We want a small solar toy car that a child of eight or over builds from a kit. Science shops and schools keep asking for something that runs without batteries and shows how sunlight ends up turning a wheel. The child does the wiring too, and has to be able to change it with bare hands. It must go forward, go backward and stop, all by hand control. Steering isn't needed. Plan on 50,000 a year. It's a cheap product, so cost comes before finish.

Built up, keep it within 190 mm long, 120 wide and 165 high with the panel in any position, and under 220 g. The electrics stay at 2 V and 0.16 W like the rest of our range. In full sun on a smooth floor I want at least 0.15 m/s, and it should start on a 5-degree ramp. The panel has to turn all the way round, tip at least 30 degrees any way, and stay where it's put. Building takes one screwdriver and no glue or solder, and no push may need more than 40 N from a thumb. Kids will grab it by whatever sticks out, so allow for a 30 N squeeze there. They'll also shove it along with the drive connected, say 20 N at the tyres. It has to pass EN 71.

We're a plastics toy moulder with a small assembly bench. Side slides make our tools dear, so use them only where nothing else works. The bench can solder and drive screws, but it can't match or adjust parts one by one.

**Design reasoning**

## What 0.16 W has to move

At the 220 g limit, a 5-degree ramp takes 2.16 N × sin 5° = 0.19 N. On 55 mm tyres that is 5.2 mN·m. I allow 2 mN·m for rolling and bearings, so the axle needs 7.2 mN·m.

Four cells in series give 2 V and 80 mA in full sun. A low-current solar motor of 4,400 rpm at 2 V has a constant of 2 V / 461 rad/s = 4.3 mN·m/A. It uses about 20 mA just to turn. The other 60 mA gives 0.26 mN·m at stall, so the gearing has to be high.

The rough loads come from hands: a 30 N squeeze on anything that stands up, and a 20 N shove at the tyres that drives the gears backwards.

## Ratio and panel place

| Choice | Result at the brief's limits | Verdict |
|---|---|---|
| Two 4:1 stages, 16:1 | 0.26 × 16 × 0.7 = 2.9 mN·m at stall | will not climb |
| **Three stages, 64:1** | 0.26 × 64 × 0.6 = 10 mN·m; 0.20 m/s unloaded | chosen |
| Four stages, 256:1 | 17 rpm unloaded, 0.05 m/s | too slow |
| Panel flat on the deck, sun 30° up | 40 mA, which leaves 3.3 mN·m | will not climb |
| **Panel on a mast, tipped 36°** | 73 mA, which leaves 8.8 mN·m | chosen |

The mast puts the panel's pivot 112 mm above the floor. At full tilt the panel's top corner is at 145 mm, and its lowest corner still clears the switch knob by about 22 mm.

## A gearbox the child cannot spoil

Loose gears in the kit would teach more, but small-module teeth need exact centres and grease. The bench therefore builds a closed unit with the motor on its side. The motor and both gear pins lie in one line ahead of the rear axle, on centres of 12.5, 12.5 and 15 mm, so the unit stays low under the deck.

A slip clutch would protect the teeth in a shove, but it adds parts. I make the last stage stronger instead, with module 0.6 and a 4.4 mm face against module 0.5 and 3 mm in the first two. A 20 N shove puts 20 × 27.5 / 12 = 46 N on its teeth. I estimate that it bears 27 N at the tyres. A last stage as small as the others would have about half that, which is too little.

The unit slides up into guides in the body, and a lug at each end clicks into a springy tongue. The rear hubs then reach in through the body's sides and screw to the shaft.

## Hubs that fit only their own axle

The front shaft ends in two flats, 4.8 mm apart, and the rear shaft in a 5.2 mm hexagon. Neither hub seats on the other shaft, so a wrong build shows at once. The front axle runs free in a bracket that snaps into the body.

## Push fits without matching

A plain tight plug would need matched parts. Here each socket has 0.1 mm of play a side, and small ribs near its bottom bite the plug by 0.1 mm. At most four ribs meet one push, an estimated 30 N, if the rear fenders, with six ribs each, go in one end at a time. Where two plugs share a part, one socket has extra slack along their pitch.

The front fenders stand up where hands go. A 30 N squeeze at their 15.8 mm top bends two tabs of 2.5 mm, 19 mm long together: 30 × 15.8 / (19 × 2.5² / 6) = 24 MPa, which ABS bears.

The nose hangs on two blades set on edge to a frontal knock. The switch snaps in through the nose and keeps it down.

## Forward, off, back

Moulded-in contacts would need adjusting, so I buy a two-pole on-off-on slide switch with its own detent. It sits on a small board with crossed tracks. A lever moves its knob 3 mm each way for 25 degrees of swing. The detent's 3.5 N acts at 6.4 mm, so the finger at 22 mm feels 3.5 × 6.4 / 22 = 1.0 N.

Screw terminals would need the screwdriver at every change of wiring. Close-wound springs do not: bend one aside, put in the bare wire, let go. The spring's top end is turned in so that it cannot scratch.

## The panel's ball joint

Four springy fingers press an 8 mm ball up into a fixed seat. The panel, about 16 g with its centre 13 mm above the ball, pulls with 0.16 × 13 × sin 36° = 1.2 N·mm at full tilt. The joint should slip at 15 to 20 N·mm.

## Pieces

At 50,000 a year every plastic piece except the stickers and the board is moulded. Walls are mostly 1.3 to 1.5 mm.

| Pieces | Material | Process and what it asks |
|---|---|---|
| Body | ABS | injection moulding; four slides, for two axle holes and two catch windows |
| Nose, fenders, hubs, front bracket; housings of gearbox, motor, switch, terminals and panel | ABS | injection moulding; draft, and slides only in the bracket |
| Mast, switch lever | PC | injection moulding; a slide cores the mast's ball |
| Both shafts, first gear, output gear | acetal | injection moulding; cored shafts, with a slide at each end for the wheel screw's pilot hole |
| Pinion, second gear | PA6 | injection moulding; nylon always meets acetal |
| Tyres | TPE | moulded on a mandrel and peeled off; four slides form the tread |
| 8 terminal springs | spring steel | coiled |
| 2 links | brass | stamped flat |
| 3 stickers | PET | die cut |
| Switch board | FR4 | etched on one side |

Bought: solar module, motor, 100 nF capacitor, slide switch, two 2 × 14 pins, two M2 × 3 screws, four 2 × 13 and four 2.3 × 8 tapping screws.

## Leads

There are eight leads of 28 AWG: two from the panel, four from the switch and two from the motor. Each is knotted inside its housing, so that a tug does not reach the solder. The panel's pair hangs in a loop and runs down behind the mast. Even shorted, the module gives under 0.1 A, so there is no fuse.

## Who builds what

The bench builds the gearbox, switch, terminal block and panel, and presses the four loose springs into the body. The child then:

1. pushes the gearbox up into the body until it clicks;
2. fits the tyres, builds the front axle and snaps it in;
3. screws on the rear wheels;
4. adds nose, fenders (the rear ones one end at a time) and headlamp stickers;
5. plugs in the switch through the nose, then the terminal block;
6. snaps the panel on the mast while holding its neck, plants the mast by its foot, and wires up.

To take the gearbox out, free the motor's leads, remove the rear wheels and press the two tongues.

## Check against the brief

The model that follows doesn't have the stronger deck that the mast needs. That must change, as said below, before the kit is released.

| Target | Verdict |
|---|---|
| 190 × 120 × 165 mm | met: 168 × 105 × 145, panel at full tilt |
| Under 220 g | estimate 200 g, to be weighed |
| 2 V, 0.16 W | met: 2 V × 80 mA |
| 0.15 m/s | to be tested; 60 rpm expected, 0.17 m/s |
| Start on 5 degrees | to be tested; 10 against 7.2 mN·m |
| Panel tips 30°, turns fully, stays | tilt met, 36°; the leads' loop over a full turn and the holding torque to be tested |
| Forward, back, stop | met: the switch's three positions |
| One screwdriver, no glue or solder | met: four wheel screws |
| Wiring by bare hand | no tool needed; the force that parts the coils to be tested on children's fingers, with thinner spring wire if it is too high |
| Thumb push under 40 N | to be tested; a rear fender pushed in all at once needs about 45 N, so two of its ribs must go if children do that; the loose springs may need 8 to 42 N over their scatter, too much for a thumb at the tightest, so the bench presses all four into the body before packing, at the cost of some bench time |
| 30 N squeeze | front fenders met if both tabs share the load, to be tested at their ends, where the 7 mm tab alone would see 65 MPa: its share must be worked out, or the tab lengthened; rear fenders and switch to be tested, after sums for the fenders' 1.5 mm tabs and the switch's plug (30 × 30.5 = 915 N·mm at the deck); panel missed in a straight pull, as its four fingers let go of the ball at an estimated 9 N (4 × 8 N/mm × 0.43 mm × tan 32°, with friction): their lips must be steeper, unless a panel that comes off and snaps back on is accepted; mast missed, at its socket and the deck |
| 20 N shove | to be tested; 27 N expected |
| EN 71 | to be tested |
| Cheap | not costed |
| Slides only where nothing else works | not shown; the body's axle holes might be slots open below, to be settled before tooling, as must the bracket's slides |

The mast's seat is the weak spot. A free-standing car tips at 0.7 N, so a high load takes a child who holds the car and pulls the panel, or a fall onto the panel. A slim mast, 4.5 mm all the way, yields at about 9 N across the ball: 9 × 62.5 / 8.95 mm³ = 63 MPa. That misses the 30 N, so the mast is 4.5 mm only at the neck, which the tilt needs, and tapers to 8 mm at its socket. The worst stress is then 33 mm below the ball, where the mast is 6.26 mm across: 30 × 33 / 24.0 mm³ = 41 MPa, which PC bears. The sharp corner under its collar sees 30 × 62.5 / 50.3 mm³ = 37 MPa before any notch effect, and needs a radius. The thicker foot cools more slowly in the mould. The socket is wider to suit, but 30 N on the ball puts 30 × 69.5 = 2,085 N·mm into it and into a deck only 1.5 mm thick. The socket's wall, and ribs that carry this load from the deck into the rest of the body, must still be worked out. The other trade-off is the missing clutch: a shove well above 20 N can strip the last gears. If they fail below 20 N, they must be widened or the clutch added.

design.py (build123d, millimetres) builds the pieces and their assembly, and ends with product, the parts list, where each made piece names the folder of its shop programs. Its other words: bodies: what moves as one, the first standing still; joins: how the copies of a body hold; joints: a tree, each at 0 in the pose drawn; holds_by: the pair that keeps a setting, or hand, or load; stops: copies that meet at the end of a range; loops: pins that close a linkage; couples: gears, screws, belts and cables; rolls: how it runs on the floor; cables: drawn only; order: each copy with the way it comes from, and how far; show: about six seconds of the product at work; along: threaded on before the wire is fixed; yearly: how many are made in a year; spec: the ratings, loads, sizes and flows of such a product; turn: leaves its place by turning; drives: what moves each axis. Part 1 of 3:

FILE: design.py
"""Solar buggy kit. x to the car's left, y to its rear, z up; the front axle lies over the origin."""
from math import acos, cos, degrees, pi, radians, sin, sqrt, tan

from build123d import *


# ---- Mouldings in general
WALL = 1.5
UNIT_WALL = 1.3  # gearbox, switch, terminal block and panel
DRAFT = 1
RIB_DRAFT = 0.6
SOCKET_PLAY, SOCKET_SLACK = 0.1, 0.2  # on each side of a plug, and what is added along the pitch of two plugs
CRUSH_BITE, CRUSH_RIB_D, CRUSH_LENGTH = 0.1, 0.5, 2  # four ribs at most meet one push of the thumb, which takes about 30 N
LAND = 2.7  # a plug's length without draft
SNAP_PLUG, SNAP_MIDDLE = (14, 6), 9.2  # of the front bracket and the switch: a rigid middle between two barbed arms
SNAP_ARM, SNAP_LENGTH, SNAP_BARB, SNAP_TIP = 1.2, 8.1, 0.45, 2  # an arm bends by 1.2 % with 5 N, and then bears 50 N
PLAY = 0.2  # running clearance of moulded bores
FILM = 0.2  # stickers

# ---- Wheels and axles
TYRE_R = 27.5
WHEELBASE = 87
HALF_TRACK = 40.4
AXLE_Z = TYRE_R
CARCASS_R = 26.1
TYRE_WALL = 1.5
TYRE_HALF = 9.9
SIDEWALL_RING = (23, 9.55, 0.35)  # radius, place across the tyre, and half width
SHOULDER_LUGS = 40
CROWN_BLOCKS = 30
CROWN_ROW = 2.9
HUB_R = 16.8
TYRE_BORE_R = 16.4  # stretched over the hub
HUB_HALF = 8.9
HUB_CROWN = 11.9
HUB_BAND_R, HUB_BAND_HALF = 17.5, 6.8  # lies between the tyre's beads
HUB_WALL = 1.4
DIMPLE_D, DIMPLE_DEPTH, DIMPLE_CIRCLE = 9.4, 1.2, 8.8
SLEEVE_D = 8.8
RECESS_D = 4.7
HUB_WEB = 2
KEY_LENGTH = 7
SHAFT_D = 6
FRONT_FLATS, REAR_HEX = 4.8, 5.2  # neither hub fits the other shaft
KEY_PLAY = 0.12
FRONT_SHAFT_HALF, REAR_SHAFT_HALF = 35.8, 26  # the rear shaft just passes between the body's sides
WHEEL_PILOT_D, WHEEL_PILOT_DEPTH = 1.8, 7
REAR_PHASE = -36
BRACKET_HALF, BRACKET_WIDTH, BRACKET_CHEEK, BRACKET_DROP = 28.3, 13, 2.2, 5.5

# ---- Body: heights are measured from its deck
DECK_Z = 42.5
BODY_HALF, BODY_FRONT, BODY_REAR = 28.4, -23, 106
SKIRT, DECK_EDGE = 8, 0.7
APRON, APRON_RAMP, APRON_FRONT = 22, 70, 79  # carries the rear axle's holes
STEP_HALF, STEP_FRONT, STEP_REAR = 48.7, 31, 51.5
STEP_RIBS, STEP_RIB_REAR, STEP_RIB_WIDTH = [(30, 10.3), (36.7, 10.3), (43.4, 8.5)], 42, 1.9  # x and length of each tread
HUMP_IN, HUMP_OUT = 6.7, 20.4
HUMP_FRONT, HUMP_TOP, HUMP_TAIL = 72.5, 15.5, 13.2
CHANNEL_TOP = 7.5
PEDESTAL_HALF, PEDESTAL_FRONT, PEDESTAL_TOP = 9, 23.5, 6
TOWER_FRONT, TOWER_REAR, TOWER_TOP = 48.5, 57, 8.5
TANK_R, TANK_Y, TANK_LENGTH = 5.9, 40.5, 14
PIPE_X, PIPE_R, PIPE_FRONT, PIPE_REAR, PIPE_TOP, PIPE_SLOPE = 8, 2.8, 7, 20.6, 14.3, 22
PIPE_BANDS_Y = (12, 14.8, 17.6)
SOCKET_DEPTH, SOCKET_WALL = 6, 1.3
BLADE, BLADE_X, BLADE_Y, BLADE_DEPTH = (1.8, 13), 12.5, -13.6, 7.5  # the nose's two plugs
LEAD_HOLE_D, LEAD_HOLE_X, LEAD_HOLES_Y = 2.6, -21.5, (30.5, 59)
SPRING_GRIP, SPRING_RIB_LENGTH = 0.15, 1.5  # three crush ribs in its hole bite a body spring's lowest coils
GUIDE_DEPTH, GUIDE_LAP, GUIDE_PLAY = 15, 3, 0.12
TONGUE_HALF, TONGUE_SLIT, TONGUE_LENGTH = 4.5, 2, 16  # a springy tongue at each end of the gearbox, measured from root to sill
CATCH_HALF, CATCH_REACH, CATCH_HEIGHT, CATCH_PLAY = 2.5, 1.1, 3.2, 0.15  # lug and window: 0.8 engaged, 0.7 % strain in the tongue
FRONT_SILL, REAR_SILL = 2.2, -4  # measured up from the axle
REAR_SEAT_Y, AXLE_HOLE_D = 98, SLEEVE_D + 1.4

# ---- Nose: heights are measured from the body's deck
NOSE_TOP = 3.5
NOSE_REAR, NOSE_TIP = -4, -53.3
HOOD_HALF = 23.4
WING_ROOT, WING_TIP, WING_CORNER = (HOOD_HALF - 3, -28.3), (50.7, -29.6), (46, -42.2)
SLOPE_R, SLOPE_Y, SLOPE_Z = 111, 27.8, -92.7
HOOD_BULGE = [(-42, -8), (-36.5, -0.8), (-30.5, NOSE_TOP)]
NOSE_SKIRT, NOSE_EDGE, WING_ROUND = 3.9, 1.2, 2.5
DOME_R, DOME_Y, DOME_Z = 12.2, -26.6, 0.4
COWL_R, COWL_REAR = 13, -21.9
SCOOP_FRONT, SCOOP_REAR, SCOOP_HALVES, SCOOP_DEPTH = -45.6, -29, (7.2, 11.6), 2.6
LAMP_Y, LAMP_Z, LAMP_SLOPE = -43, -6.3, 41.5
LAMP_CORNERS = [(14, -47), (24.6, -39.4), (38, -40.1)]
LAMP_BELLY = (26.9, -46.2)
LAMP_RIM = 1

# ---- Fenders: heights are measured from the body's deck
TAB_DEPTH = 5.5
LEAF_X, LEAF_FRONT, LEAF_REAR, LEAF_WIDTH = 24, -19.6, 7.5, 20.4
LEAF_TOP, LEAF_CROWN_Y, LEAF_R, LEAF_THICK = 15.8, 1, 56, 2
LEAF_RIBS = [(5, 15.8), (-1.6, 15), (-8.1, 14.2)]
LEAF_WALL = 2.5
LEAF_TABS = [(-10, 12), (1.5, 7)]  # y and length: unequal, so that a fender fits its own side only
ARCH_X, ARCH_WIDTH = 27.2, 19.8
ARCH_Y, ARCH_Z, ARCH_R = 81, -11.5, 35.5
ARCH_SHOULDER, ARCH_LIP = 2.3, 2.4
STUD_D, STUD_HEIGHT, STUD_FIRST, STUD_PITCH, STUD_STEP = 2.6, 0.6, 4.4, 3.9, 6
TREAD_PLATE_ANGLE = 22.5
ARCH_FOOT_FRONT, ARCH_FOOT_REAR = 43, 48.6
ARCH_TAB_X, ARCH_TAB_Y, ARCH_TAB = 10, 46.4, 10
POST_X, POST_Y, POST_LENGTH, POST_TOP = 21.5, 98.5, 8, 14.5

# ---- Gearbox, 64 : 1; places along the axle are measured from the car's middle
MODULE, LAST_MODULE = 0.5, 0.6  # the last stage is coarser and wider, since it takes the shock when the car is pushed: it bears 27 N at the tyres
PINION_TEETH, WHEEL_TEETH = 10, 40
SHIFT, BACKLASH, ROOT_ROUND = 0.35, 0.2, 0.3  # in modules
FIRST_CENTRES, LAST_CENTRES = (m * (PINION_TEETH + WHEEL_TEETH) / 2 for m in (MODULE, LAST_MODULE))
SECOND_AT = -LAST_CENTRES
FIRST_AT = SECOND_AT - FIRST_CENTRES
MOTOR_AT = FIRST_AT - FIRST_CENTRES
FACE_WIDTH, WHEEL_GAP, GEAR_END, END_FLOAT = 3, 0.8, 6, 0.2
FIRST_WHEEL = (-GEAR_END, FACE_WIDTH - GEAR_END)
SECOND_WHEEL = (FIRST_WHEEL[1] + WHEEL_GAP, FIRST_WHEEL[1] + WHEEL_GAP + FACE_WIDTH)
OUTPUT_WHEEL = (SECOND_WHEEL[1] + WHEEL_GAP, GEAR_END)
PIN_D, PIN_LENGTH = 2, 14
PINS = [(FIRST_AT, 0), (SECOND_AT, 1.5)]  # place and middle: the second reaches further into the lid, which takes the last stage's load
PIN_SEAT_D, GEAR_BORE_D = PIN_D + 0.03, PIN_D + 0.1  # with all play taken up, each mesh keeps a contact ratio over 1.1
CASE_HALF, CASE_FRONT, CASE_REAR, CASE_HEIGHT, CASE_CORNER, CASE_BULGE = 8, -56.5, 17, 13.5, 3.6, 14.7
CASE_BOSS_D, CASE_BEARING_D, CASE_BEARING_END, CASE_SHOULDER = 5.2, 9.2, 9.8, GEAR_END + END_FLOAT
CASE_SCREWS = [(CASE_FRONT + CASE_CORNER, CASE_HEIGHT - CASE_CORNER), (CASE_REAR - CASE_CORNER, CASE_CORNER - CASE_HEIGHT)]
CASE_DOWELS = [(u, -v) for u, v in CASE_SCREWS]
GEAR_HEX, GEAR_GRIP, GEAR_HUB_D = 6.2, 0.04, 9.4  # the hexagon drives; a collar and the lid keep the gear in place
SEAT_COLLAR_D, THRUST_COLLAR_D, COLLAR_THICK = 8, 8.8, 1.2  # the axle's thrust goes into the lid by the gear's hub, into the case by its collar
GEAR_GATE_D, OUTPUT_GATE_D = 3.2, 7.3  # ring gates, on the gears' faces toward the lid
GATE_RELIEF, GATE_ROOM = 0.5, 0.2  # the lid's thrust faces are recessed over the gates' vestiges: depth, and room all round
UNIT_PILOT_D, UNIT_SCREW_HOLE = 1.6, 2.3
MOTOR_D, MOTOR_LENGTH, MOTOR_BOSS_D, MOTOR_SHAFT_D, MOTOR_SHAFT_LENGTH, MOTOR_HOLES = 24.4, 12.3, 6.2, 2, 7, 17  # type 300 solar motor
MOTOR_TAB, MOTOR_TAB_HEIGHT, MOTOR_KNURL = 6, 2.4, 0.04
MOTOR_PILOT_PLAY = 0.05  # the motor's boss locates it
MOTOR_SCREW_SEAT = 1  # leaves 2 mm of each M2 x 3 in the motor
PINION_LENGTH, PINION_AT, PINION_BORE_D = 4, FIRST_WHEEL[0] - 0.4, MOTOR_SHAFT_D - 0.05
COVER_R, COVER_WALL, COVER_FLAT, COVER_ROOM, COVER_LEG, COVER_LAP = 13.6, 1.1, 12.3, 3.4, 12, 3  # shuts in the motor's tabs, capacitor and knots
COVER_RIM, COVER_NOTCH_ANGLE = -MOTOR_LENGTH - 0.1, 45

# ---- Switch: built about the lever's axis, z forward
SWITCH_Y = -9.9
DRUM_R, DRUM_FLAT, DRUM_FRONT, DRUM_BACK = 15, 5, 11, 4
SWITCH_Z = DECK_Z + NOSE_TOP + DRUM_FLAT
DIAL_R, DRUM_EDGE = 12.6, 2.1
SWITCH_PLUG_END = DRUM_FLAT + NOSE_TOP + SOCKET_DEPTH + 0.1
THROW = 25
LEVER_LENGTH, KNOB_D, STEM_D, STEM_START = 22, 6.4, 3.6, 13
ARM_HALF, ARM_BACK, ARM_FRONT, STUB_D, STUB_COLLAR_D = 3, -2.4, -0.7, 3.4, 4.8
SLIDE_BODY, SLIDE_TRAVEL, SLIDE_KNOB_D, SLIDE_KNOB = (16, 6.5, 4), 3, 2.8, 2  # a stock slide switch, on-off-on, with its own detent
SLIDE_PINS, SLIDE_PIN_HOLE_D = [(x, y) for y in (1.5, -1.5) for x in (-5, 0, 5)], 0.9
SLIDE_AT = SLIDE_TRAVEL / tan(radians(THROW))
SWITCH_SCREW_X, SWITCH_BOSS_D = 9, 4.4
BOARD_AT, BOARD_THICK, BOARD_R, BOARD_FLAT, BOARD_HOLE_D, BOARD_SCREW_HOLE = 3.6, 1, 13.3, 3.3, 4, 2.2
WIRE_PADS = [(9.4, 5.4), (11.3, 3.6)]  # on each side
NOTCH_Y, NOTCH_IN, NOTCH_END = 2.8, 11.2, -1  # where a pair of leads leaves the drum

# ---- Terminal block: built on the underside of its base
BLOCK_Y, BLOCK_Z = 40.5, DECK_Z + TOWER_TOP
BLOCK_WIDTH, BLOCK_LENGTH, BLOCK_HEIGHT, BLOCK_SEAM, BLOCK_CORNER = 24.5, 38.6, 7.5, 2.6, 3
PLINTH_WIDTH, PLINTH_Y, PLINTH_LENGTH = 20.5, -4.5, 22.5
LEG, LEGS_Y = (6, 2.4), (-6.3, 3.2)
TERMINAL_X, TERMINALS_Y = 6, (-11.5, 0.6)
COLLAR_D, COLLAR_TOP = 7.6, 10
LINK_THICK, LINK_WIDTH, LINK_HOLE_D = 0.3, 7, 2
LINK_RIB_Y, LINK_RIB = 2.5, (PLINTH_WIDTH - 0.2, 1.2)  # the ribs run into the side walls, and the foremost joins the plinth's front wall

# ---- Terminal springs: close wound; the lists give each coil's centre-line radius from the foot up
COIL_WIRE = 0.5
COIL_R, COIL_TIP_R, COIL_FOOT_R = 2.4, 1.5, 2.9
BARREL_TURNS, CONE_TURNS = 9, 12
CURL_R, CURL_ANGLE = COIL_TIP_R / 2, 180  # the wire's end is turned in to the middle, so that it cannot scratch
BODY_COILS = [COIL_R] * BARREL_TURNS + [COIL_R + (COIL_TIP_R - COIL_R) * k / CONE_TURNS for k in range(CONE_TURNS + 1)]
BLOCK_COILS = [COIL_FOOT_R, (COIL_FOOT_R + COIL_R) / 2] + BODY_COILS  # the wide foot is caught under the cover
SPRING_D = 2 * COIL_R + COIL_WIRE
LINK_TOP = BLOCK_HEIGHT - UNIT_WALL - 2 * COIL_WIRE - 0.02
BODY_SPRINGS = [(s * 23.2, y) for s in (-1, 1) for y in (37.6, 47.6)]
BODY_COLLAR_TOP, BODY_SPRING_SEAT = 2.2, -1.4

# ---- Mast and panel: the panel is built about the ball's centre
MAST_Y, MAST_D, MAST_NECK_D = 13, 8, 4.5  # the taper yields at 46 N across the ball, a plain 4.5 at 9 N; unless it is held, the car tips at 0.7 N
MAST_SOCKET_D, MAST_SOCKET_TOP = 12, 7
MAST_FOOT, MAST_KEY, MAST_KEY_LENGTH = 9, (6, 4.6), 4.5  # the round foot bears, the key under it is gripped and cannot turn
BALL_Z, BALL_D, BALL_CORE_D, BALL_CORE_DEPTH = 112, 8, 3.2, 6  # cored from the top, where the fingers' lips never come
PANEL_TILT, PANEL_SWIVEL, PANEL_TILT_LIMIT = 29, 9, 36
FRAME_HALF, FRAME_CUT = (32.1, 28.5), (18.6, 16.4)
FRAME_BOTTOM, FRAME_HEIGHT, FRAME_BEVEL = 10, 5.2, 1.2
FRAME_TOP = FRAME_BOTTOM + FRAME_HEIGHT
CORNER_PAD, CORNER_PAD_END = 0.35, (13.2, 11)
MODULE_SIDE, MODULE_THICK, MODULE_TOP = 44, 2.4, FRAME_TOP - 0.2
CELL, CELL_PITCH = (33.5, 6.2), 9.4
CLIP_Y, CLIP_LENGTH, CLIP_LAP = 13.3, 5.6, 0.9
TRAY_TOP = FRAME_BOTTOM + UNIT_WALL
# Four long fingers of 8 N/mm press the ball up into a fixed seat. They stand at 7 MPa and reach 20 on snapping, which takes 10 N; the joint slips at 15 to 20 N mm.
FINGER_IN, FINGER_OUT, FINGER_HALF, FINGER_TIP, FINGER_ROOT = 4.25, 6, 3, -2.4, 0.8
LIP_HALF, LIP_ANGLE, LIP_EDGE, LIP_LEAD, LIP_GRIP = 1.8, 15, -1.3, 40, 0.22
SEAT_D, SEAT_END, SEAT_FLAT, SEAT_CORE_D = 6.2, 3, 2.35, 2.4
KNOT_AT, KNOT_POCKET, KNOT_FLOOR = (12, 7.5), (5, 9), FRAME_BOTTOM - 0.5
PANEL_PADS = [(KNOT_AT[0], KNOT_AT[1] + s * 2) for s in (-1, 1)]

WIRE_D = 0.9
KNOT_HOLE_D = 1.2  # passes a lead, and stops the knot in it
BLOCK_ENTRY, BODY_ENTRY = COLLAR_TOP + 0.8, BODY_COLLAR_TOP + 0.8  # heights at which the leads enter the springs
UP = (Align.CENTER, Align.CENTER, Align.MIN)
DOWN = (Align.CENTER, Align.CENTER, Align.MAX)


# ---------------------------------------------------------------- Features that many pieces share
def drafted(sketch, z0, z1, draft=DRAFT):
    """An outline at height z0, narrowing toward z1."""
    face = sketch.faces()[0]
    face = face if face.normal_at().Z > 0 else Face(Wire([e.reversed() for e in reversed(face.outer_wire().order_edges())]))
    face = face if face.normal_at().Z > 0 else -face
    solid = Solid.extrude_taper(face, (0, 0, abs(z1 - z0)), draft)
    return (solid if z1 > z0 else solid.mirror(Plane.XY)).translate((0, 0, z0))


def oblong(x0, x1, y0, y1, r=0, inset=0):
    with BuildSketch() as outline:
        with Locations(((x0 + x1) / 2, (y0 + y1) / 2)):
            Rectangle(abs(x1 - x0) - 2 * inset, abs(y1 - y0) - 2 * inset)
        if r:
            fillet(outline.vertices(), max(r - inset, 0.4))
    return outline.sketch


def centred(x, y, size, r=0, inset=0):
    return oblong(x - size[0] / 2, x + size[0] / 2, y - size[1] / 2, y + size[1] / 2, r, inset)


def prism(sketch, z0, z1):
    return Solid.extrude(sketch.faces()[0], (0, 0, z1 - z0)).translate((0, 0, z0))


def boss(x, y, d, z0, z1, draft=DRAFT):
    """A round boss or hole, d across at z0 and narrowing toward z1."""
    place = Plane((x, y, z0), z_dir=(0, 0, 1 if z1 > z0 else -1))
    height = abs(z1 - z0)
    if not draft:
        return Solid.make_cylinder(d / 2, height, place)
    return Solid.make_cone(d / 2, d / 2 - height * tan(radians(draft)), height, place)


def across(sketch, half):
    """A side view (y, z) drawn out to both sides."""
    return Solid.extrude((Plane.YZ.offset(-half) * sketch).faces()[0], (2 * half, 0, 0))


def shrunk(sketch, inset):
    if not inset:
        return sketch
    return Face(sketch.faces()[0].outer_wire().offset_2d(-inset, kind=Kind.INTERSECTION))


def both_sides(solid):
    return [solid, solid.mirror(Plane.YZ)]


def rounded_top(solid, r):
    """Rounds the edges where the faces that look up meet the sides."""
    top = [f for f in solid.faces() if f.normal_at().Z > 0.3]
    edges = [edge for f in top for edge in f.edges()]
    return solid.fillet(r, [edge for edge in edges if sum(edge.is_same(other) for other in edges) == 1]) if r > 0 else solid


def hexagon(flats):
    with BuildSketch() as outline:
        RegularPolygon(flats / 2, 6, major_radius=False)
    return outline.sketch


def double_d(d, flats):
    with BuildSketch() as outline:
        Circle(d / 2)
        Rectangle(2 * d, flats, mode=Mode.INTERSECT)
    return outline.sketch


def mouth(x, y, size, z, way=1, lead=0.4):
    """The lead-in of a socket that opens up (way 1) or down (-1) at height z."""
    if isinstance(size, tuple):
        return drafted(centred(x, y, size, inset=-lead - 0.1), z + way * 0.1, z - way * (lead + 0.1), 45)
    return boss(x, y, size + 2 * lead + 0.2, z + way * 0.1, z - way * (lead + 0.1), 45)


def plug(x, y, size, z0, z1, lead=0.4, land=LAND):
    """A round or rectangular plug from its root at z0: a straight land, then draft, and a lead-in at z1."""
    way, length = (1 if z1 > z0 else -1), abs(z1 - z0) - lead
    land = min(land, length)
    stages = [(0, land, 0, 0), (land, length, 0, RIB_DRAFT), (length, length + lead, (length - land) * tan(radians(RIB_DRAFT)), 40)]
    solids = []
    for a, b, inset, draft in [stage for stage in stages if stage[1] > stage[0]]:
        a, b = z0 + way * a, z0 + way * b
        if isinstance(size, tuple):
            solids.append(drafted(centred(x, y, size, inset=inset), a, b, draft) if draft else prism(centred(x, y, size), a, b))
        else:
            solids.append(boss(x, y, size - 2 * inset, a, b, draft))
    return solids[0].fuse(*solids[1:]) if solids[1:] else solids[0]


def socket(x, y, size, z0, z1, ribs, depth=TAB_DEPTH, slack=(0, 0), lead=0.3):
    """The hole for a rectangular plug, with a lead-in at its mouth z0. ribs: the points of the plug's outline at which a rib guides it, and bites its end, depth further in."""
    way, hole = (1 if z1 > z0 else -1), tuple(v + 2 * (SOCKET_PLAY + more) for v, more in zip(size, slack))
    start, taper = z0 + way * (depth - CRUSH_LENGTH), max(depth - CRUSH_LENGTH - LAND, 0) * tan(radians(RIB_DRAFT))
    steel = []
    for u, v in ribs:
        out = Vector(u, 0).normalized() if abs(u) == size[0] / 2 else Vector(0, v).normalized()
        guide = Vector(x + u, y + v) + out * (CRUSH_RIB_D / 2 + 0.02)
        crush = Vector(x + u, y + v) + out * (CRUSH_RIB_D / 2 - CRUSH_BITE - taper)
        steel += [boss(guide.X, guide.Y, CRUSH_RIB_D, z0, z1, -RIB_DRAFT / 2), boss(crush.X, crush.Y, CRUSH_RIB_D, start, z1, -RIB_DRAFT),
                  boss(crush.X, crush.Y, CRUSH_RIB_D, start, start - way * 0.5, 20)]
    return plug(x, y, hole, z0, z1, lead=0).cut(*steel).fuse(mouth(x, y, hole, z0, -way, lead))


def ribs_x(size):
    """A rib on each face of a plug that looks along x."""
    return [(s * size[0] / 2, 0) for s in (-1, 1)]


def ribs_y(size, at=(0,)):
    return [(u, s * size[1] / 2) for u in at for s in (-1, 1)]


SNAP_RIBS = ribs_y(SNAP_PLUG, (UNIT_WALL / 2 - SNAP_MIDDLE / 2, SNAP_MIDDLE / 2 - UNIT_WALL / 2))


def snap_arms():
    """The two arms of a snap plug, which stand on z = 0 and catch at SNAP_LENGTH."""
    out, inside = SNAP_PLUG[0] / 2, SNAP_PLUG[0] / 2 - SNAP_ARM
    barb, end = out + SOCKET_PLAY + SNAP_BARB, SNAP_LENGTH + SNAP_TIP
    with BuildSketch(Plane.XZ.offset(-SNAP_PLUG[1] / 2)) as side:
        Polygon((inside - 0.4, -0.1), (out, -0.1), (out, SNAP_LENGTH), (barb, SNAP_LENGTH), (barb, SNAP_LENGTH + 0.3), (out - 0.3, end),
                (inside + 0.1, end), (inside, 0.4), (inside - 0.4, 0), align=None)
    arm = Solid.extrude(side.sketch.faces()[0], (0, -SNAP_PLUG[1], 0))
    return both_sides(arm & drafted(centred(0, 0, (20, SNAP_PLUG[1] - 0.02)), -0.2, end + 1, RIB_DRAFT))


def polar(r, angle):
    return (r * cos(radians(angle)), r * sin(radians(angle)))


# ---------------------------------------------------------------- Body
def body_plan(inset):
    with BuildSketch() as plan:
        with BuildLine():
            side = FilletPolyline((0, BODY_FRONT), (BODY_HALF, BODY_FRONT), (BODY_HALF, STEP_FRONT), (STEP_HALF, STEP_FRONT),
                                  (STEP_HALF, STEP_REAR), (BODY_HALF, STEP_REAR), (BODY_HALF, BODY_REAR), (0, BODY_REAR),
                                  radius=[3, 1, 9, 3, 1, 3])
            mirror(side, Plane.YZ)
        make_face()
    return shrunk(plan.sketch.faces()[0].clean(), inset)


def body_underside():
    """All that lies under the skirt and the rear apron."""
    with BuildSketch() as side:
        Polygon((-60, -SKIRT), (-60, -60), (140, -60), (140, -APRON), (APRON_FRONT, -APRON), (APRON_RAMP, -SKIRT), align=None)
    return across(side.sketch, 90)


def hump_side(inset):
    with BuildSketch() as side:
        with BuildLine():
            Polyline((96, HUMP_TOP), (97.6, HUMP_TOP - 0.6), (98.4, HUMP_TAIL), (115, HUMP_TAIL), (115, -6), (HUMP_FRONT - 0.4, -6), (HUMP_FRONT + 0.4, 4))
            ThreePointArc((HUMP_FRONT + 0.4, 4), (82, 12), (96, HUMP_TOP))
        make_face()
    return shrunk(side.sketch, inset)


def channel_side(inset):
    with BuildSketch() as side:
        with BuildLine():
            Polyline((86, CHANNEL_TOP), (114, CHANNEL_TOP), (114, -5), (HUMP_FRONT + 1.4, -5), (HUMP_FRONT + 2, 3))
            ThreePointArc((HUMP_FRONT + 2, 3), (80, 6.2), (86, CHANNEL_TOP))
        make_face()
    return shrunk(side.sketch, inset)


def pipe(inset, x=PIPE_X):
    """One of the two sloping pipes beside the mast, long at both ends."""
    r, lean, reach = PIPE_R - inset, 1.2, 4
    top = PIPE_TOP - PIPE_R + reach * tan(radians(PIPE_SLOPE))
    u, v = polar(r, lean)
    with BuildSketch(Plane.XZ.offset(-PIPE_REAR - reach)) as section:
        with BuildLine():
            foot = u + (top + v + 12) * tan(radians(lean))
            Polyline((x - u, top + v), (x - foot, -12), (x + foot, -12), (x + u, top + v))
            ThreePointArc((x + u, top + v), (x, top + r), (x - u, top + v))
        make_face()
    return Solid.extrude(section.sketch.faces()[0], Vector(0, -1, -tan(radians(PIPE_SLOPE))) * 22)


def body_form(inset):
    """The body's outside, or with an inset the room in it."""
    tank_ends = drafted(centred(0, TANK_Y, (40, TANK_LENGTH + 1.6), inset=inset), -4, 8, 8)
    tank = Solid.make_cylinder(TANK_R - inset, 30, Plane((PEDESTAL_HALF - 1, TANK_Y - 15, -WALL - 0.1), z_dir=(0, 1, 0))) & tank_ends
    hump = across(hump_side(inset), 30) & drafted(oblong(HUMP_IN - 0.1, HUMP_OUT, 60, 120, inset=inset), -7, 20)
    pipe_ends = drafted(oblong(0, 16, PIPE_FRONT, PIPE_REAR + 0.3, inset=inset), -4, 20, 1.5)
    with BuildPart() as form:
        add(rounded_top(drafted(body_plan(inset), -APRON - 1, -inset), DECK_EDGE - inset))
        add([*both_sides(hump), across(channel_side(inset), 12), *both_sides(tank), *both_sides(pipe(inset) & pipe_ends)])
        add(drafted(oblong(-PEDESTAL_HALF, PEDESTAL_HALF, PEDESTAL_FRONT, TOWER_REAR - 3, 2, inset), -4, PEDESTAL_TOP - inset))
        add(drafted(oblong(-PEDESTAL_HALF - 1, PEDESTAL_HALF + 1, TOWER_FRONT, TOWER_REAR, 1, inset), -4, TOWER_TOP - inset))
        add(drafted(body_plan(inset), -APRON - 1, 22), mode=Mode.INTERSECT)
    return form.part


def body_sockets():
    """Each socket that a plug is pushed into from above: x, y, the plug's size, height of the top, the plug's depth, its ribs, and slack in x and y.
    Of two plugs, one has slack along their pitch and its ribs across it, so that an error in that pitch strains neither."""
    leaf_x, arch_tab, post_tab = LEAF_X + LEAF_WALL / 2, (ARCH_TAB, WALL), (WALL, POST_LENGTH - 3)
    sides = [*[(leaf_x, y, (LEAF_WALL, length), 0, TAB_DEPTH, ribs_x((LEAF_WALL, length)), (0, k * SOCKET_SLACK)) for k, (y, length) in enumerate(LEAF_TABS)],
             (ARCH_X + ARCH_TAB_X, ARCH_TAB_Y, arch_tab, 0, TAB_DEPTH, ribs_x(arch_tab) + ribs_y(arch_tab), (0, 0)),
             (POST_X + WALL / 2, POST_Y, post_tab, 0, TAB_DEPTH, ribs_x(post_tab), (0, SOCKET_SLACK))]
    return [*[(s * x, *rest) for x, *rest in sides for s in (-1, 1)],
            *[(s * BLADE_X, BLADE_Y, BLADE, 0, BLADE_DEPTH, ribs_y(BLADE), (k * SOCKET_SLACK, 0)) for k, s in enumerate((-1, 1))],
            *[(0, BLOCK_Y + y, LEG, PEDESTAL_TOP, TAB_DEPTH, ribs_x(LEG), (0, k * SOCKET_SLACK)) for k, y in enumerate(LEGS_Y)],
            (0, SWITCH_Y, SNAP_PLUG, 0, TAB_DEPTH, SNAP_RIBS, (0, 0))]


def socket_bottom(top, depth):
    return top - depth - SOCKET_DEPTH + TAB_DEPTH


MAST_KEY_TOP = MAST_SOCKET_TOP - MAST_FOOT
MAST_SOCKET_BOTTOM = socket_bottom(MAST_KEY_TOP, MAST_KEY_LENGTH)


def mast_socket():
    bore = MAST_D + 2 * SOCKET_PLAY
    guides = [boss(*polar(MAST_D / 2 + CRUSH_RIB_D / 2 + 0.02, a), CRUSH_RIB_D, MAST_SOCKET_TOP, MAST_KEY_TOP - 1, -RIB_DRAFT / 2) for a in range(0, 360, 90)]
    key = socket(0, 0, MAST_KEY, MAST_KEY_TOP - 0.2, MAST_SOCKET_BOTTOM - 0.1, ribs_x(MAST_KEY) + ribs_y(MAST_KEY), MAST_KEY_LENGTH - 0.2)
    hole = plug(0, 0, bore, MAST_SOCKET_TOP, MAST_KEY_TOP - 0.2, lead=0).cut(*guides)
    return hole.fuse(mouth(0, 0, bore, MAST_SOCKET_TOP, lead=0.15), key & boss(0, 0, bore - 0.16, 0, -10, 0)).translate((0, MAST_Y, 0))


def spring_socket(x, y):
    """The hole for a body spring, with play round the coils and three crush ribs that stand on its floor."""
    bore, rib_top = SPRING_D + 2 * SOCKET_PLAY, BODY_SPRING_SEAT + SPRING_RIB_LENGTH
    places = [polar(SPRING_D / 2 - SPRING_GRIP + CRUSH_RIB_D / 2, a) for a in (30, 150, 270)]
    ribs = [boss(u, v, CRUSH_RIB_D, rib_top, end, draft) for u, v in places for end, draft in ((BODY_SPRING_SEAT - 0.1, -RIB_DRAFT), (rib_top + 0.5, 20))]
    hole = boss(0, 0, bore, BODY_COLLAR_TOP, BODY_SPRING_SEAT, 0).cut(*ribs)
    return hole.fuse(mouth(0, 0, bore, BODY_COLLAR_TOP, lead=0.3)).translate((x, y, 0))


def make_body():
    case_front, case_rear = WHEELBASE + CASE_FRONT - GUIDE_PLAY, WHEELBASE + CASE_REAR
    guide_in, guide_out = CASE_HALF + GUIDE_PLAY, CASE_HALF + GUIDE_PLAY + WALL
    with BuildSketch() as front_guide:
        add(oblong(-guide_out, guide_out, case_front - WALL, case_front + GUIDE_LAP / 2))
        add(oblong(-guide_in, guide_in, case_front, case_front + 5), mode=Mode.SUBTRACT)
    # The gearbox lies against the deck and the rear seat, and its lugs click into a tongue of the front guide and a tongue of the rear wall
    slit = drafted(centred(TONGUE_HALF + TONGUE_SLIT / 2, case_front - WALL / 2, (TONGUE_SLIT + 0.4, 2 * WALL)), -GUIDE_DEPTH - 1,
                   AXLE_Z - DECK_Z + FRONT_SILL + TONGUE_LENGTH, RIB_DRAFT)
    guide = drafted(front_guide.sketch, PEDESTAL_TOP, -GUIDE_DEPTH, RIB_DRAFT) & body_form(WALL / 2)
    inner = [guide.cut(*both_sides(slit), front_window()), drafted(centred(0, REAR_SEAT_Y, (2 * CASE_HALF - 1, 1)), CHANNEL_TOP - 1, -WALL, RIB_DRAFT),
             *both_sides(drafted(oblong(guide_in - 0.1, guide_out + 0.1, case_rear - GUIDE_LAP - 1, BODY_REAR - 1), HUMP_TAIL - 1, -GUIDE_DEPTH, RIB_DRAFT)),
             drafted(centred(0, 0, SNAP_PLUG, inset=-SOCKET_WALL - SOCKET_PLAY), -1, -SKIRT), boss(0, MAST_Y, MAST_D + 2 * SOCKET_WALL, -1, MAST_SOCKET_BOTTOM)]
    holes = [socket(0, 0, SNAP_PLUG, -SKIRT, 0.5, SNAP_RIBS, SKIRT - 0.5), mast_socket()]
    for x, y, size, top, depth, ribs, slack in body_sockets():
        outside = [v + 2 * (SOCKET_WALL + SOCKET_PLAY + more) for v, more in zip(size, slack)]
        inner.append(drafted(centred(x, y, outside), top - 1, socket_bottom(top, depth)))
        holes.append(socket(x, y, size, top, socket_bottom(top, depth) - 0.1, ribs, depth, slack))
    band = pipe(-0.45, PIPE_X + 0.6)
    with BuildPart() as body:
        add(body_form(0))
        add([s for y in PIPE_BANDS_Y for s in both_sides(band & drafted(centred(PIPE_X, y, (12, 1.7)), -1, 18, RIB_DRAFT))])
        add(body_form(WALL), mode=Mode.SUBTRACT)
        add(body_underside(), mode=Mode.SUBTRACT)
        add(inner)
        # Treads of the side steps, mast socket and spring collars
        for x, length in STEP_RIBS:
            add(both_sides(drafted(centred(x, STEP_RIB_REAR - length / 2, (STEP_RIB_WIDTH, length), 0.8), -0.2, 0.8, 12)))
        add(boss(0, MAST_Y, MAST_SOCKET_D, -0.5, MAST_SOCKET_TOP))
        for x, y in BODY_SPRINGS:
            add([boss(x, y, SPRING_D + 2.2, -0.5, BODY_COLLAR_TOP), boss(x, y, SPRING_D + 1.5, -1, BODY_SPRING_SEAT - 1)])
            holes += [spring_socket(x, y), boss(x, y, SPRING_D - 2, -3, 0, 0)]
        holes += [boss(LEAD_HOLE_X, y, LEAD_HOLE_D, -2, 1, 0) for y in LEAD_HOLES_Y]
        add(holes, mode=Mode.SUBTRACT)
        add([*both_sides(axle_hole()), *rear_tongue_gaps()], mode=Mode.SUBTRACT)
    return body.part


def catch_window(y0, y1, sill):
    sill += AXLE_Z - DECK_Z
    return prism(oblong(-CATCH_HALF - 0.3, CATCH_HALF + 0.3, y0, y1), sill, sill + CATCH_HEIGHT)


def front_window(length=3):
    start = WHEELBASE + CASE_FRONT + 0.5
    return catch_window(start - length, start, FRONT_SILL)


def rear_tongue_gaps(length=3):
    """The window and the two slits in the body's rear wall."""
    start, root = BODY_REAR - WALL - 0.8, AXLE_Z - DECK_Z + REAR_SILL + TONGUE_LENGTH
    side = Plane.XZ.offset(-start) * oblong(TONGUE_HALF, TONGUE_HALF + TONGUE_SLIT, -APRON - 2, root, TONGUE_SLIT / 2 - 0.1)
    return [catch_window(start, start + length, REAR_SILL), *both_sides(Solid.extrude(side.faces()[0], (0, length, 0)))]


def axle_hole(length=4):
    return Solid.make_cylinder(AXLE_HOLE_D / 2, length, Plane((BODY_HALF - 2.5, WHEELBASE, AXLE_Z - DECK_Z), z_dir=(1, 0, 0)))


# ---------------------------------------------------------------- Nose
def wing_plan(inset):
    right = lambda p: (-p[0], p[1])
    with BuildSketch() as plan:
        with BuildLine():
            Polyline(WING_CORNER, WING_TIP, WING_ROOT, right(WING_ROOT), right(WING_TIP), right(WING_CORNER))
            ThreePointArc(right(WING_CORNER), (0, NOSE_TIP), WING_CORNER)
        make_face()
        fillet(plan.vertices(), WING_ROUND)
    return shrunk(plan.sketch, inset)


def under_slope(half, inset=0, drop=0):
    """All that lies under the nose's sloping face, lowered by drop."""
    return Solid.make_cylinder(SLOPE_R - inset, 2 * half, Plane((-half, SLOPE_Y, SLOPE_Z - drop), x_dir=(0, 0, -1), z_dir=(1, 0, 0)))


def hood(inset):
    """The raised middle of the nose, which runs back under the switch."""
    with BuildSketch() as side:
        with BuildLine():
            ThreePointArc(*HOOD_BULGE)
            Polyline(HOOD_BULGE[2], (10, NOSE_TOP), (10, -30), (HOOD_BULGE[0][0], -30), HOOD_BULGE[0])
        make_face()
        fillet([v for v in side.vertices() if abs(v.X - HOOD_BULGE[2][0]) < 0.01], 8)
    plan = oblong(-HOOD_HALF, HOOD_HALF, HOOD_BULGE[0][0] + 1, NOSE_REAR, 2.6, inset - 0.4)
    return rounded_top((across(shrunk(side.sketch, inset), 40) & drafted(plan, -26, 10)).solid(), 0.9 - inset)


def nose_underside():
    """All that lies under the nose's skirt."""
    return under_slope(90, drop=NOSE_SKIRT) & prism(oblong(-95, 95, -95, 30), -70, 0)


def lamp_plane():
    return Plane((0, LAMP_Y, LAMP_Z), x_dir=(1, 0, 0), z_dir=(0, -sin(radians(LAMP_SLOPE)), cos(radians(LAMP_SLOPE))))


def lamp_outline(on_slope=False):
    """A headlamp seen from above, or in its own plane."""
    at = (lambda p: (p[0], (p[1] - LAMP_Y) / cos(radians(LAMP_SLOPE)))) if on_slope else (lambda p: p)
    inner, top, outer = map(at, LAMP_CORNERS)
    with BuildSketch() as outline:
        with BuildLine():
            Polyline(inner, top, outer)
            ThreePointArc(outer, at(LAMP_BELLY), inner)
        make_face()
    return outline.sketch


def nose_form(inset):
    """The nose's outside, or with an inset the room in it."""
    front, rear = SCOOP_HALVES
    with BuildSketch() as scoop_plan:
        Polygon((-front, SCOOP_FRONT), (front, SCOOP_FRONT), (rear, SCOOP_REAR), (-rear, SCOOP_REAR), align=None)
        fillet(scoop_plan.vertices(), 1.4)
    scoop = drafted(shrunk(scoop_plan.sketch, -inset - 0.9), 8, -14, 3).cut(under_slope(30, inset, SCOOP_DEPTH))
    cowl = Solid.make_cylinder(COWL_R - inset, 12, Plane((0, DOME_Y - 4, DOME_Z), x_dir=(0, 0, -1), z_dir=(0, 1, 0)))
    cowl &= drafted(oblong(-20, 20, DOME_Y - 1.2, COWL_REAR, inset=inset), DOME_Z, 20)
    with BuildSketch(Plane.YZ) as dome_side:
        with BuildLine():
            crown = CenterArc((0, 0), DOME_R - inset, 3, 87)
            Polyline(crown @ 1, (0, -14), (DOME_R - inset + 0.75, -14), crown @ 0)
        make_face()
    dome = Solid.revolve(dome_side.sketch.faces()[0], 360, Axis.Z).translate((0, DOME_Y, DOME_Z)) & prism(oblong(-20, 20, -50, DOME_Y + 1.8), -20, 20)
    with BuildPart() as form:
        add(rounded_top((under_slope(70, inset) & drafted(wing_plan(inset - 0.3), -27, 10)).solid(), NOSE_EDGE - inset))
        add(hood(inset))
        add(scoop, mode=Mode.SUBTRACT)
        add([dome, cowl])
    return form.part


def make_nose():
    pad = drafted(Face(lamp_outline().faces()[0].outer_wire().offset_2d(LAMP_RIM + 0.4)), -13, 1, 3)
    pad = pad.split(lamp_plane(), Keep.BOTTOM).cut(under_slope(50, WALL / 2))
    with BuildPart() as nose:
        add(nose_form(0))
        add(both_sides(pad))
        add(nose_form(WALL), mode=Mode.SUBTRACT)
        add(nose_underside(), mode=Mode.SUBTRACT)
        # Two blades take a crash on edge; the switch snaps in through the window, and keeps the nose down
        root = drafted(centred(BLADE_X, BLADE_Y, BLADE, inset=-0.3), NOSE_TOP - 1, 0, 4)
        add(both_sides(root.fuse(plug(BLADE_X, BLADE_Y, BLADE, 0, -BLADE_DEPTH, 0.3))))
        add(prism(centred(0, SWITCH_Y, (SNAP_PLUG[0] + 2 * (SOCKET_PLAY + SNAP_BARB), SNAP_PLUG[1]), inset=-0.25), 0, NOSE_TOP + 1), mode=Mode.SUBTRACT)
    return nose.part


def make_lamp_sticker_left():
    with BuildPart() as sticker:
        with BuildSketch() as outline:
            add(lamp_outline(on_slope=True))
            fillet(outline.vertices(), 0.5)
        extrude(amount=FILM)
    return sticker.part


def make_lamp_sticker_right():
    with BuildPart() as sticker:
        add(mirror(make_lamp_sticker_left(), Plane.YZ, mode=Mode.PRIVATE))
    return sticker.part


# ---------------------------------------------------------------- Fenders: x is measured from the inner wall
def leaf_plan():
    with BuildSketch() as plan:
        with BuildLine():
            Polyline((2, LEAF_FRONT), (0, LEAF_FRONT), (0, LEAF_REAR), (LEAF_WIDTH, LEAF_REAR), (LEAF_WIDTH - 1.4, -3))
            TangentArc((LEAF_WIDTH - 1.4, -3), (2, LEAF_FRONT), tangent=(-1.4, -3 - LEAF_REAR))
        make_face()
    return plan.sketch


def leaf_crown(lift):
    """All that lies under the leaf's curved top, raised by lift."""
    return Solid.make_cylinder(LEAF_R + lift, 80, Plane((-30, LEAF_CROWN_Y, LEAF_TOP - LEAF_R), x_dir=(0, 0, -1), z_dir=(1, 0, 0)))


def under_leaf():
    """The room under the leaf, outside its wall, with a round in the corner."""
    room = (drafted(oblong(LEAF_WALL, 60, -35, 35), -1, 20, RIB_DRAFT) & leaf_crown(-LEAF_THICK)).solid()
    return room.fillet(1, [room.edges().filter_by(GeomType.LINE, reverse=True).sort_by(Axis.X)[0]])


def make_front_fender_left():
    lean = LEAF_TOP * tan(radians(RIB_DRAFT))
    with BuildPart() as fender:
        add(drafted(shrunk(leaf_plan(), -lean), 0, 20, RIB_DRAFT))
        add(leaf_crown(0), mode=Mode.INTERSECT)
        add(under_leaf(), mode=Mode.SUBTRACT)
        # Three ribs and the raised edge round the tip
        for y, length in LEAF_RIBS:
            add((drafted(oblong(0.4, length, y - 0.85, y + 0.85, 0.7), LEAF_TOP - 2.5, 17, 4) & leaf_crown(0.75)).cut(leaf_crown(-0.5)))
        rim = prism(shrunk(leaf_plan(), 0.3), 8, 18).cut(prism(shrunk(leaf_plan(), 1.3), 7, 19)) & prism(oblong(-5, 30, -30, LEAF_RIBS[2][0] - 2), 0, 20)
        add((rim & leaf_crown(0.35)).cut(leaf_crown(-0.5)))
        add([plug(LEAF_WALL / 2, y, (LEAF_WALL, length), 0, -TAB_DEPTH, 0.3) for y, length in LEAF_TABS])
    return fender.part


def make_front_fender_right():
    with BuildPart() as fender:
        add(mirror(make_front_fender_left(), Plane.YZ, mode=Mode.PRIVATE))
    return fender.part


def about_arch(section):
    """A section (x, radius) turned about the arch's axis, which lies under the origin."""
    return Solid.revolve(section.faces()[0], 360, Axis.X).rotate(Axis.X, -90).translate((0, 0, ARCH_Z))


def arch_form(inset):
    """The arch's outside, or with an inset the room in it."""
    r, lean = ARCH_R - inset, 0.75
    with BuildSketch() as section:
        Polygon((inset - lean, 0), (ARCH_WIDTH - inset + lean, 0), (ARCH_WIDTH - inset - 0.25, r), (inset + 0.25, r), align=None)
        top = section.vertices().group_by(Axis.Y)[-1].sort_by(Axis.X)
        fillet(top[1], ARCH_SHOULDER - inset)
        fillet(section.vertices().group_by(Axis.Y)[-1].sort_by(Axis.X)[0], max(1.6 - inset, 0.4))
    return about_arch(section.sketch)


def arch_ring(r, x0=-20, x1=40):
    return Solid.make_cylinder(r, x1 - x0, Plane((x0, 0, ARCH_Z), x_dir=(0, 0, -1), z_dir=(1, 0, 0)))


def arch_post(inset):
    y = POST_Y - ARCH_Y
    return drafted(oblong(POST_X - ARCH_X, WALL - 0.3, y - POST_LENGTH / 2, y + POST_LENGTH / 2, 0.6, inset), -inset, POST_TOP - inset, RIB_DRAFT)


def make_rear_fender_left():
    plate_half = ARCH_R * sin(radians(TREAD_PLATE_ANGLE))
    skin = arch_ring(ARCH_R - 0.6)
    with BuildSketch() as bead_plan:
        with BuildLine():
            FilletPolyline((11, -plate_half - 1.7), (1.9, -plate_half - 2.6), (1.9, -31), radius=3.5)
            offset(amount=0.55)
        make_face()
    foot_front, foot_rear = ARCH_FOOT_FRONT - ARCH_Y, ARCH_FOOT_REAR - ARCH_Y
    with BuildSketch() as foot_side:
        with BuildLine():
            toe = Polyline((foot_rear + 1.2, 5), (foot_rear + 5, 5), (foot_rear + 5, 0), (foot_front - 1, 0), (foot_front - 1, 1.2), (foot_front + 1.5, 1.2))
            TangentArc(toe @ 1, toe @ 0, tangent=(1, 0))
        make_face()
    with BuildPart() as fender:
        add([arch_form(0), arch_post(0), across(foot_side.sketch, 30) & drafted(oblong(0, ARCH_WIDTH + 0.3, foot_front, foot_rear + 6, 1), 0, 8, 6)])
        add([arch_form(WALL), arch_ring(ARCH_R - ARCH_LIP, 8), arch_post(WALL)], mode=Mode.SUBTRACT)
        split(bisect_by=Plane.XY)
        # Tread plate with its studs, and the bead in front of it
        add((prism(oblong(1.9, ARCH_WIDTH - 2, -plate_half, plate_half, 1), 15, 30) & arch_ring(ARCH_R + 0.3)).cut(skin))
        add((prism(bead_plan.sketch, 2, 30) & arch_ring(ARCH_R + 0.45)).cut(skin))
        studs, stud_tops = [], arch_ring(ARCH_R + 0.3 + STUD_HEIGHT)
        for row in range(-3, 4):
            y, z = polar(ARCH_R + 0.3, 90 - row * STUD_STEP)
            studs += [boss(STUD_FIRST + k * STUD_PITCH, y, STUD_D + 0.3, ARCH_Z + z - 0.8, ARCH_Z + z + 1.3, 8) & stud_tops for k in range(4)]
        add(studs)
        # The tabs under the foot and under the post
        add(plug(ARCH_TAB_X, ARCH_TAB_Y - ARCH_Y, (ARCH_TAB, WALL), 0, -TAB_DEPTH, 0.3))
        add(plug(POST_X + WALL / 2 - ARCH_X, POST_Y - ARCH_Y, (WALL, POST_LENGTH - 3), 0, -TAB_DEPTH, 0.3))
    return fender.part


def make_rear_fender_right():
    with BuildPart() as fender:
        add(mirror(make_rear_fender_left(), Plane.YZ, mode=Mode.PRIVATE))
    return fender.part

# ---------------------------------------------------------------- Wheels: z points outward from the tyre's middle
def make_tyre():
    bead, room_r = HUB_BAND_HALF + 0.1, CARCASS_R - TYRE_WALL
    with BuildSketch(Plane.XZ) as carcass:
        with BuildLine():
            for s in (1, -1):
                Polyline((TYRE_BORE_R, s * bead), (TYRE_BORE_R, s * (HUB_HALF - 0.4)), (HUB_R + 0.3, s * HUB_HALF))
                ThreePointArc((HUB_R + 0.3, s * HUB_HALF), (21, s * TYRE_HALF), (24, s * 9.3))
                ThreePointArc((24, s * 9.3), (25.5, s * 8.1), (CARCASS_R, s * 6.2))
                Line((TYRE_BORE_R, s * bead), (HUB_BAND_R + 0.3, s * bead))
                ThreePointArc((HUB_BAND_R + 0.3, s * bead), (21.5, s * (TYRE_HALF - TYRE_WALL)), (room_r, s * 6))
            Line((CARCASS_R, -6.2), (CARCASS_R, 6.2))
            Line((room_r, -6), (room_r, 6))
        make_face()
        ring_r, ring_z, ring_half = SIDEWALL_RING
        with Locations((ring_r, ring_z), (ring_r, -ring_z)):
            Circle(ring_half)
    with BuildSketch(Plane.XZ) as tread:
        with BuildLine():
            for s in (1, -1):
                ThreePointArc((TYRE_R, s * 6.3), (26.9, s * 8.4), (25.3, s * 9.5))
                Polyline((25.3, s * 9.5), (24.5, s * 9.5), (24, s * 8.5), (CARCASS_R - 0.6, s * 6))
            Line((TYRE_R, -6.3), (TYRE_R, 6.3))
            Line((CARCASS_R - 0.6, -6), (CARCASS_R - 0.6, 6))
        make_face()
    envelope = Solid.revolve(tread.sketch.faces()[0], 60, Axis.Z).rotate(Axis.Z, -30)

    def block(corners):
        face = Face(Wire.make_polygon([(23, u, v) for u, v in corners]))
        return Solid.extrude(face, (6, 0, 0)) & envelope

    def crown(v, way):
        return block([(u, v + way * w) for u, w in ((-2.3, -1), (-0.9, -1.3), (1.9, -0.3), (2.3, 1), (0.9, 1.3), (-1.9, 0.3))])

    def lug(side, start):
        return block([(side * u, side * v) for u, v in ((-0.9, start), (1.8, start + 0.5), (1.45, 8), (1.45, 11), (-1.45, 11), (-1.45, 7.5))])

    rows = [(crown(0, 1), CROWN_BLOCKS, 0), (crown(CROWN_ROW, -1), CROWN_BLOCKS, 0.5), (crown(-CROWN_ROW, -1), CROWN_BLOCKS, 0.5)]
    rows += [(lug(side, start), SHOULDER_LUGS // 2, phase + side / 8) for side in (1, -1) for start, phase in ((4.7, 0), (5.7, 0.5))]
    with BuildPart() as tyre:
        revolve(carcass.sketch, Axis.Z)
        add([one.rotate(Axis.Z, 360 * (k + phase) / count) for one, count, phase in rows for k in range(count)])
    return tyre.part


HUB_DOME_R = (HUB_R ** 2 + (HUB_CROWN - HUB_HALF) ** 2) / (2 * (HUB_CROWN - HUB_HALF))


def hub_dome(r, inset=0):
    """Height of the hub's domed face at radius r."""
    return HUB_CROWN - HUB_DOME_R + sqrt((HUB_DOME_R - inset) ** 2 - r * r)


def wheel_hub(shaft_half, key):
    socket_floor = shaft_half - HALF_TRACK
    sleeve_end, seat = socket_floor - KEY_LENGTH, socket_floor + HUB_WEB
    lean, room_r = tan(radians(RIB_DRAFT)), HUB_R - 1.15
    root_r, recess_r = SLEEVE_D / 2 + (HUB_HALF - sleeve_end) * lean, RECESS_D / 2 + (HUB_CROWN - seat) * lean
    inside = lambda r: (r, hub_dome(r, HUB_WALL))
    with BuildSketch(Plane.XZ) as section:
        with BuildLine():
            Polyline((recess_r, hub_dome(recess_r)), (RECESS_D / 2, seat), (1.25, seat), (1.25, sleeve_end), (SLEEVE_D / 2 - 0.4, sleeve_end),
                     (SLEEVE_D / 2, sleeve_end + 0.4), inside(root_r))
            ThreePointArc(inside(root_r), inside(10), inside(room_r))
            Polyline(inside(room_r), (room_r + 0.2, -HUB_HALF), (HUB_R, -HUB_HALF), (HUB_R, -HUB_BAND_HALF), (HUB_BAND_R - 0.5, -HUB_BAND_HALF),
                     (HUB_BAND_R - 0.15, 0.6 - HUB_BAND_HALF), (HUB_BAND_R, HUB_BAND_HALF), (HUB_R, HUB_BAND_HALF), (HUB_R, HUB_HALF))
            ThreePointArc((HUB_R, HUB_HALF), (10, hub_dome(10)), (recess_r, hub_dome(recess_r)))
        make_face()
    # A dimple is a ball's imprint in the dome; the wall follows it inside
    dimple_r = 1 / (2 * DIMPLE_DEPTH / (DIMPLE_D / 2) ** 2 - 1 / HUB_DOME_R)
    on_dome = Pos(0, 0, HUB_CROWN - HUB_DOME_R) * Rot(-degrees(DIMPLE_CIRCLE / HUB_DOME_R), 0, 0) * Pos(0, 0, HUB_DOME_R - DIMPLE_DEPTH)
    dimple = on_dome * Pos(0, 0, dimple_r) * Solid.make_sphere(dimple_r, angle1=-90, angle2=-50)
    bump = on_dome * Solid.make_cone(2, DIMPLE_D / 2 + 0.3, 1.25, Plane.XY.offset(-HUB_WALL + 0.1))
    rib = drafted(oblong(-0.7, 0.7, -room_r - 0.6, -SLEEVE_D / 2 + 0.5), HUB_HALF + 1.5, 0, RIB_DRAFT)
    rib &= Solid.make_sphere(HUB_DOME_R - 1, angle1=30).translate((0, 0, HUB_CROWN - HUB_DOME_R)).rotate(Axis.Z, 90)
    with BuildPart() as hub:
        revolve(section.sketch, Axis.Z)
        add([feature.rotate(Axis.Z, a) for feature in (rib, bump) for a in (0, 120, 240)])
        add([dimple.rotate(Axis.Z, a) for a in (0, 120, 240)], mode=Mode.SUBTRACT)
        # The keyed socket for the shaft, and its lead-in
        add(drafted(shrunk(key, -KEY_LENGTH * lean), sleeve_end - 0.1, socket_floor, RIB_DRAFT), mode=Mode.SUBTRACT)
        add(boss(0, 0, SHAFT_D + 0.9, sleeve_end - 0.1, sleeve_end + 1, 45), mode=Mode.SUBTRACT)
    return hub.part


def make_front_hub():
    return wheel_hub(FRONT_SHAFT_HALF, double_d(SHAFT_D + KEY_PLAY, FRONT_FLATS + KEY_PLAY))


def make_rear_hub():
    return wheel_hub(REAR_SHAFT_HALF, hexagon(REAR_HEX + KEY_PLAY))


def shaft_pockets(spans):
    """Core-outs from above and below, which leave a web along the shaft."""
    pockets = [drafted(oblong(-1.25, 1.25, z0, z1, 0.6), 4, 0.8, 3).rotate(Axis.X, 90) for z0, z1 in spans]
    return pockets + [p.mirror(Plane.XZ) for p in pockets]


def shaft_end(half, key):
    """A keyed end with its lead-in, and the pilot hole of the wheel screw."""
    blank = boss(0, 0, SHAFT_D + 0.4, half - KEY_LENGTH - 0.3, half - 0.6, 0).fuse(boss(0, 0, SHAFT_D + 0.4, half - 0.6, half, 50))
    return (prism(key, half - 10, half + 1) & blank).cut(boss(0, 0, WHEEL_PILOT_D, half + 1, half - WHEEL_PILOT_DEPTH, 0))


def make_front_shaft():
    end, round_half = shaft_end(FRONT_SHAFT_HALF, double_d(SHAFT_D, FRONT_FLATS)), FRONT_SHAFT_HALF - KEY_LENGTH - 0.3
    with BuildPart() as shaft:
        Cylinder(SHAFT_D / 2, 2 * round_half)
        add([end, end.mirror(Plane.XY)])
        add(shaft_pockets([(-25.6, -9.2), (-7.7, 7.7), (9.2, 25.6)]), mode=Mode.SUBTRACT)
    return shaft.part


def make_rear_shaft():
    end, round_half = shaft_end(REAR_SHAFT_HALF, hexagon(REAR_HEX)), REAR_SHAFT_HALF - KEY_LENGTH - 0.3
    seat = OUTPUT_WHEEL[0]
    with BuildPart() as shaft:
        Cylinder(SHAFT_D / 2, 2 * round_half)
        add([end, end.mirror(Plane.XY), prism(hexagon(GEAR_HEX), seat, GEAR_END - 0.1)])
        add([boss(0, 0, SEAT_COLLAR_D, seat - COLLAR_THICK, seat, 0), boss(0, 0, THRUST_COLLAR_D, -GEAR_END, COLLAR_THICK - GEAR_END, 0)])
        outer = (CASE_BEARING_END - 0.4, round_half - 0.6)
        add(shaft_pockets([outer, (-outer[1], -outer[0]), (COLLAR_THICK - GEAR_END + 0.2, seat - COLLAR_THICK - 0.2), (seat + 0.2, GEAR_END + 0.8)]), mode=Mode.SUBTRACT)
    return shaft.part


BRACKET_TOP = DECK_Z - SKIRT - AXLE_Z


def bracket_bore(length=4):
    return Solid.make_cylinder((SHAFT_D + PLAY) / 2, length, Plane((BRACKET_HALF - BRACKET_CHEEK - 0.8, 0, 0), z_dir=(1, 0, 0)))


def make_front_bracket():
    room = centred(0, 0, (2 * (BRACKET_HALF - BRACKET_CHEEK), BRACKET_WIDTH - 2 * WALL), 0.6)
    middle = (SNAP_MIDDLE, SNAP_PLUG[1])
    with BuildPart() as bracket:
        add(drafted(centred(0, 0, (2 * BRACKET_HALF, BRACKET_WIDTH), 1.5), -BRACKET_DROP, BRACKET_TOP, RIB_DRAFT))
        add([plug(0, 0, middle, BRACKET_TOP, BRACKET_TOP + SKIRT - 0.5), *[arm.translate((0, 0, BRACKET_TOP)) for arm in snap_arms()]])
        add(drafted(room, -BRACKET_DROP - 0.1, BRACKET_TOP - WALL, RIB_DRAFT), mode=Mode.SUBTRACT)
        add(drafted(centred(0, 0, middle, inset=SOCKET_WALL), BRACKET_TOP - WALL - 0.1, BRACKET_TOP + SKIRT - 0.5 - SOCKET_WALL), mode=Mode.SUBTRACT)
        add(both_sides(bracket_bore()), mode=Mode.SUBTRACT)
    return bracket.part


# ---------------------------------------------------------------- Gearbox: z along the axle, x to the rear
def gear_outline(module, teeth, shift, phase=0):
    """Involute teeth of 20 degrees with round roots; phase in tooth pitches."""
    pressure, r = radians(20), module * teeth / 2
    base, tip, root = r * cos(pressure), r + module * (1 + shift) - 0.02, r - module * (1.3 - shift)
    involute = lambda a: tan(a) - a
    half_at_base = module * (pi / 2 + 2 * shift * tan(pressure) - BACKLASH / 2) / (2 * r) + involute(pressure)
    half = lambda at: degrees(half_at_base - involute(acos(min(base / at, 1))))
    start, edges = (base if base > root + ROOT_ROUND * module else root), []
    for k in range(teeth):
        a, b = 360 * (k + phase) / teeth, 360 * (k + 1 + phase) / teeth
        for s in (-1, 1):
            edges.append(Edge.make_three_point_arc(*[polar(at, a + s * half(at)) for at in (start, (start + tip) / 2, tip)]))
            if root < start:
                edges.append(Edge.make_line(polar(root, a + s * half(start)), polar(start, a + s * half(start))))
        edges.append(Edge.make_line(polar(tip, a - half(tip)), polar(tip, a + half(tip))))
        edges.append(Edge.make_line(polar(root, a + half(start)), polar(root, b - half(start))))
    outline = Face(Wire(edges))
    return outline.fillet_2d(ROOT_ROUND * module, [v for v in outline.vertices() if Vector(v).length < root + 0.001])


def pinion_teeth(module, z0, z1):
    return prism(gear_outline(module, PINION_TEETH, SHIFT, 0.5), z0, z1)
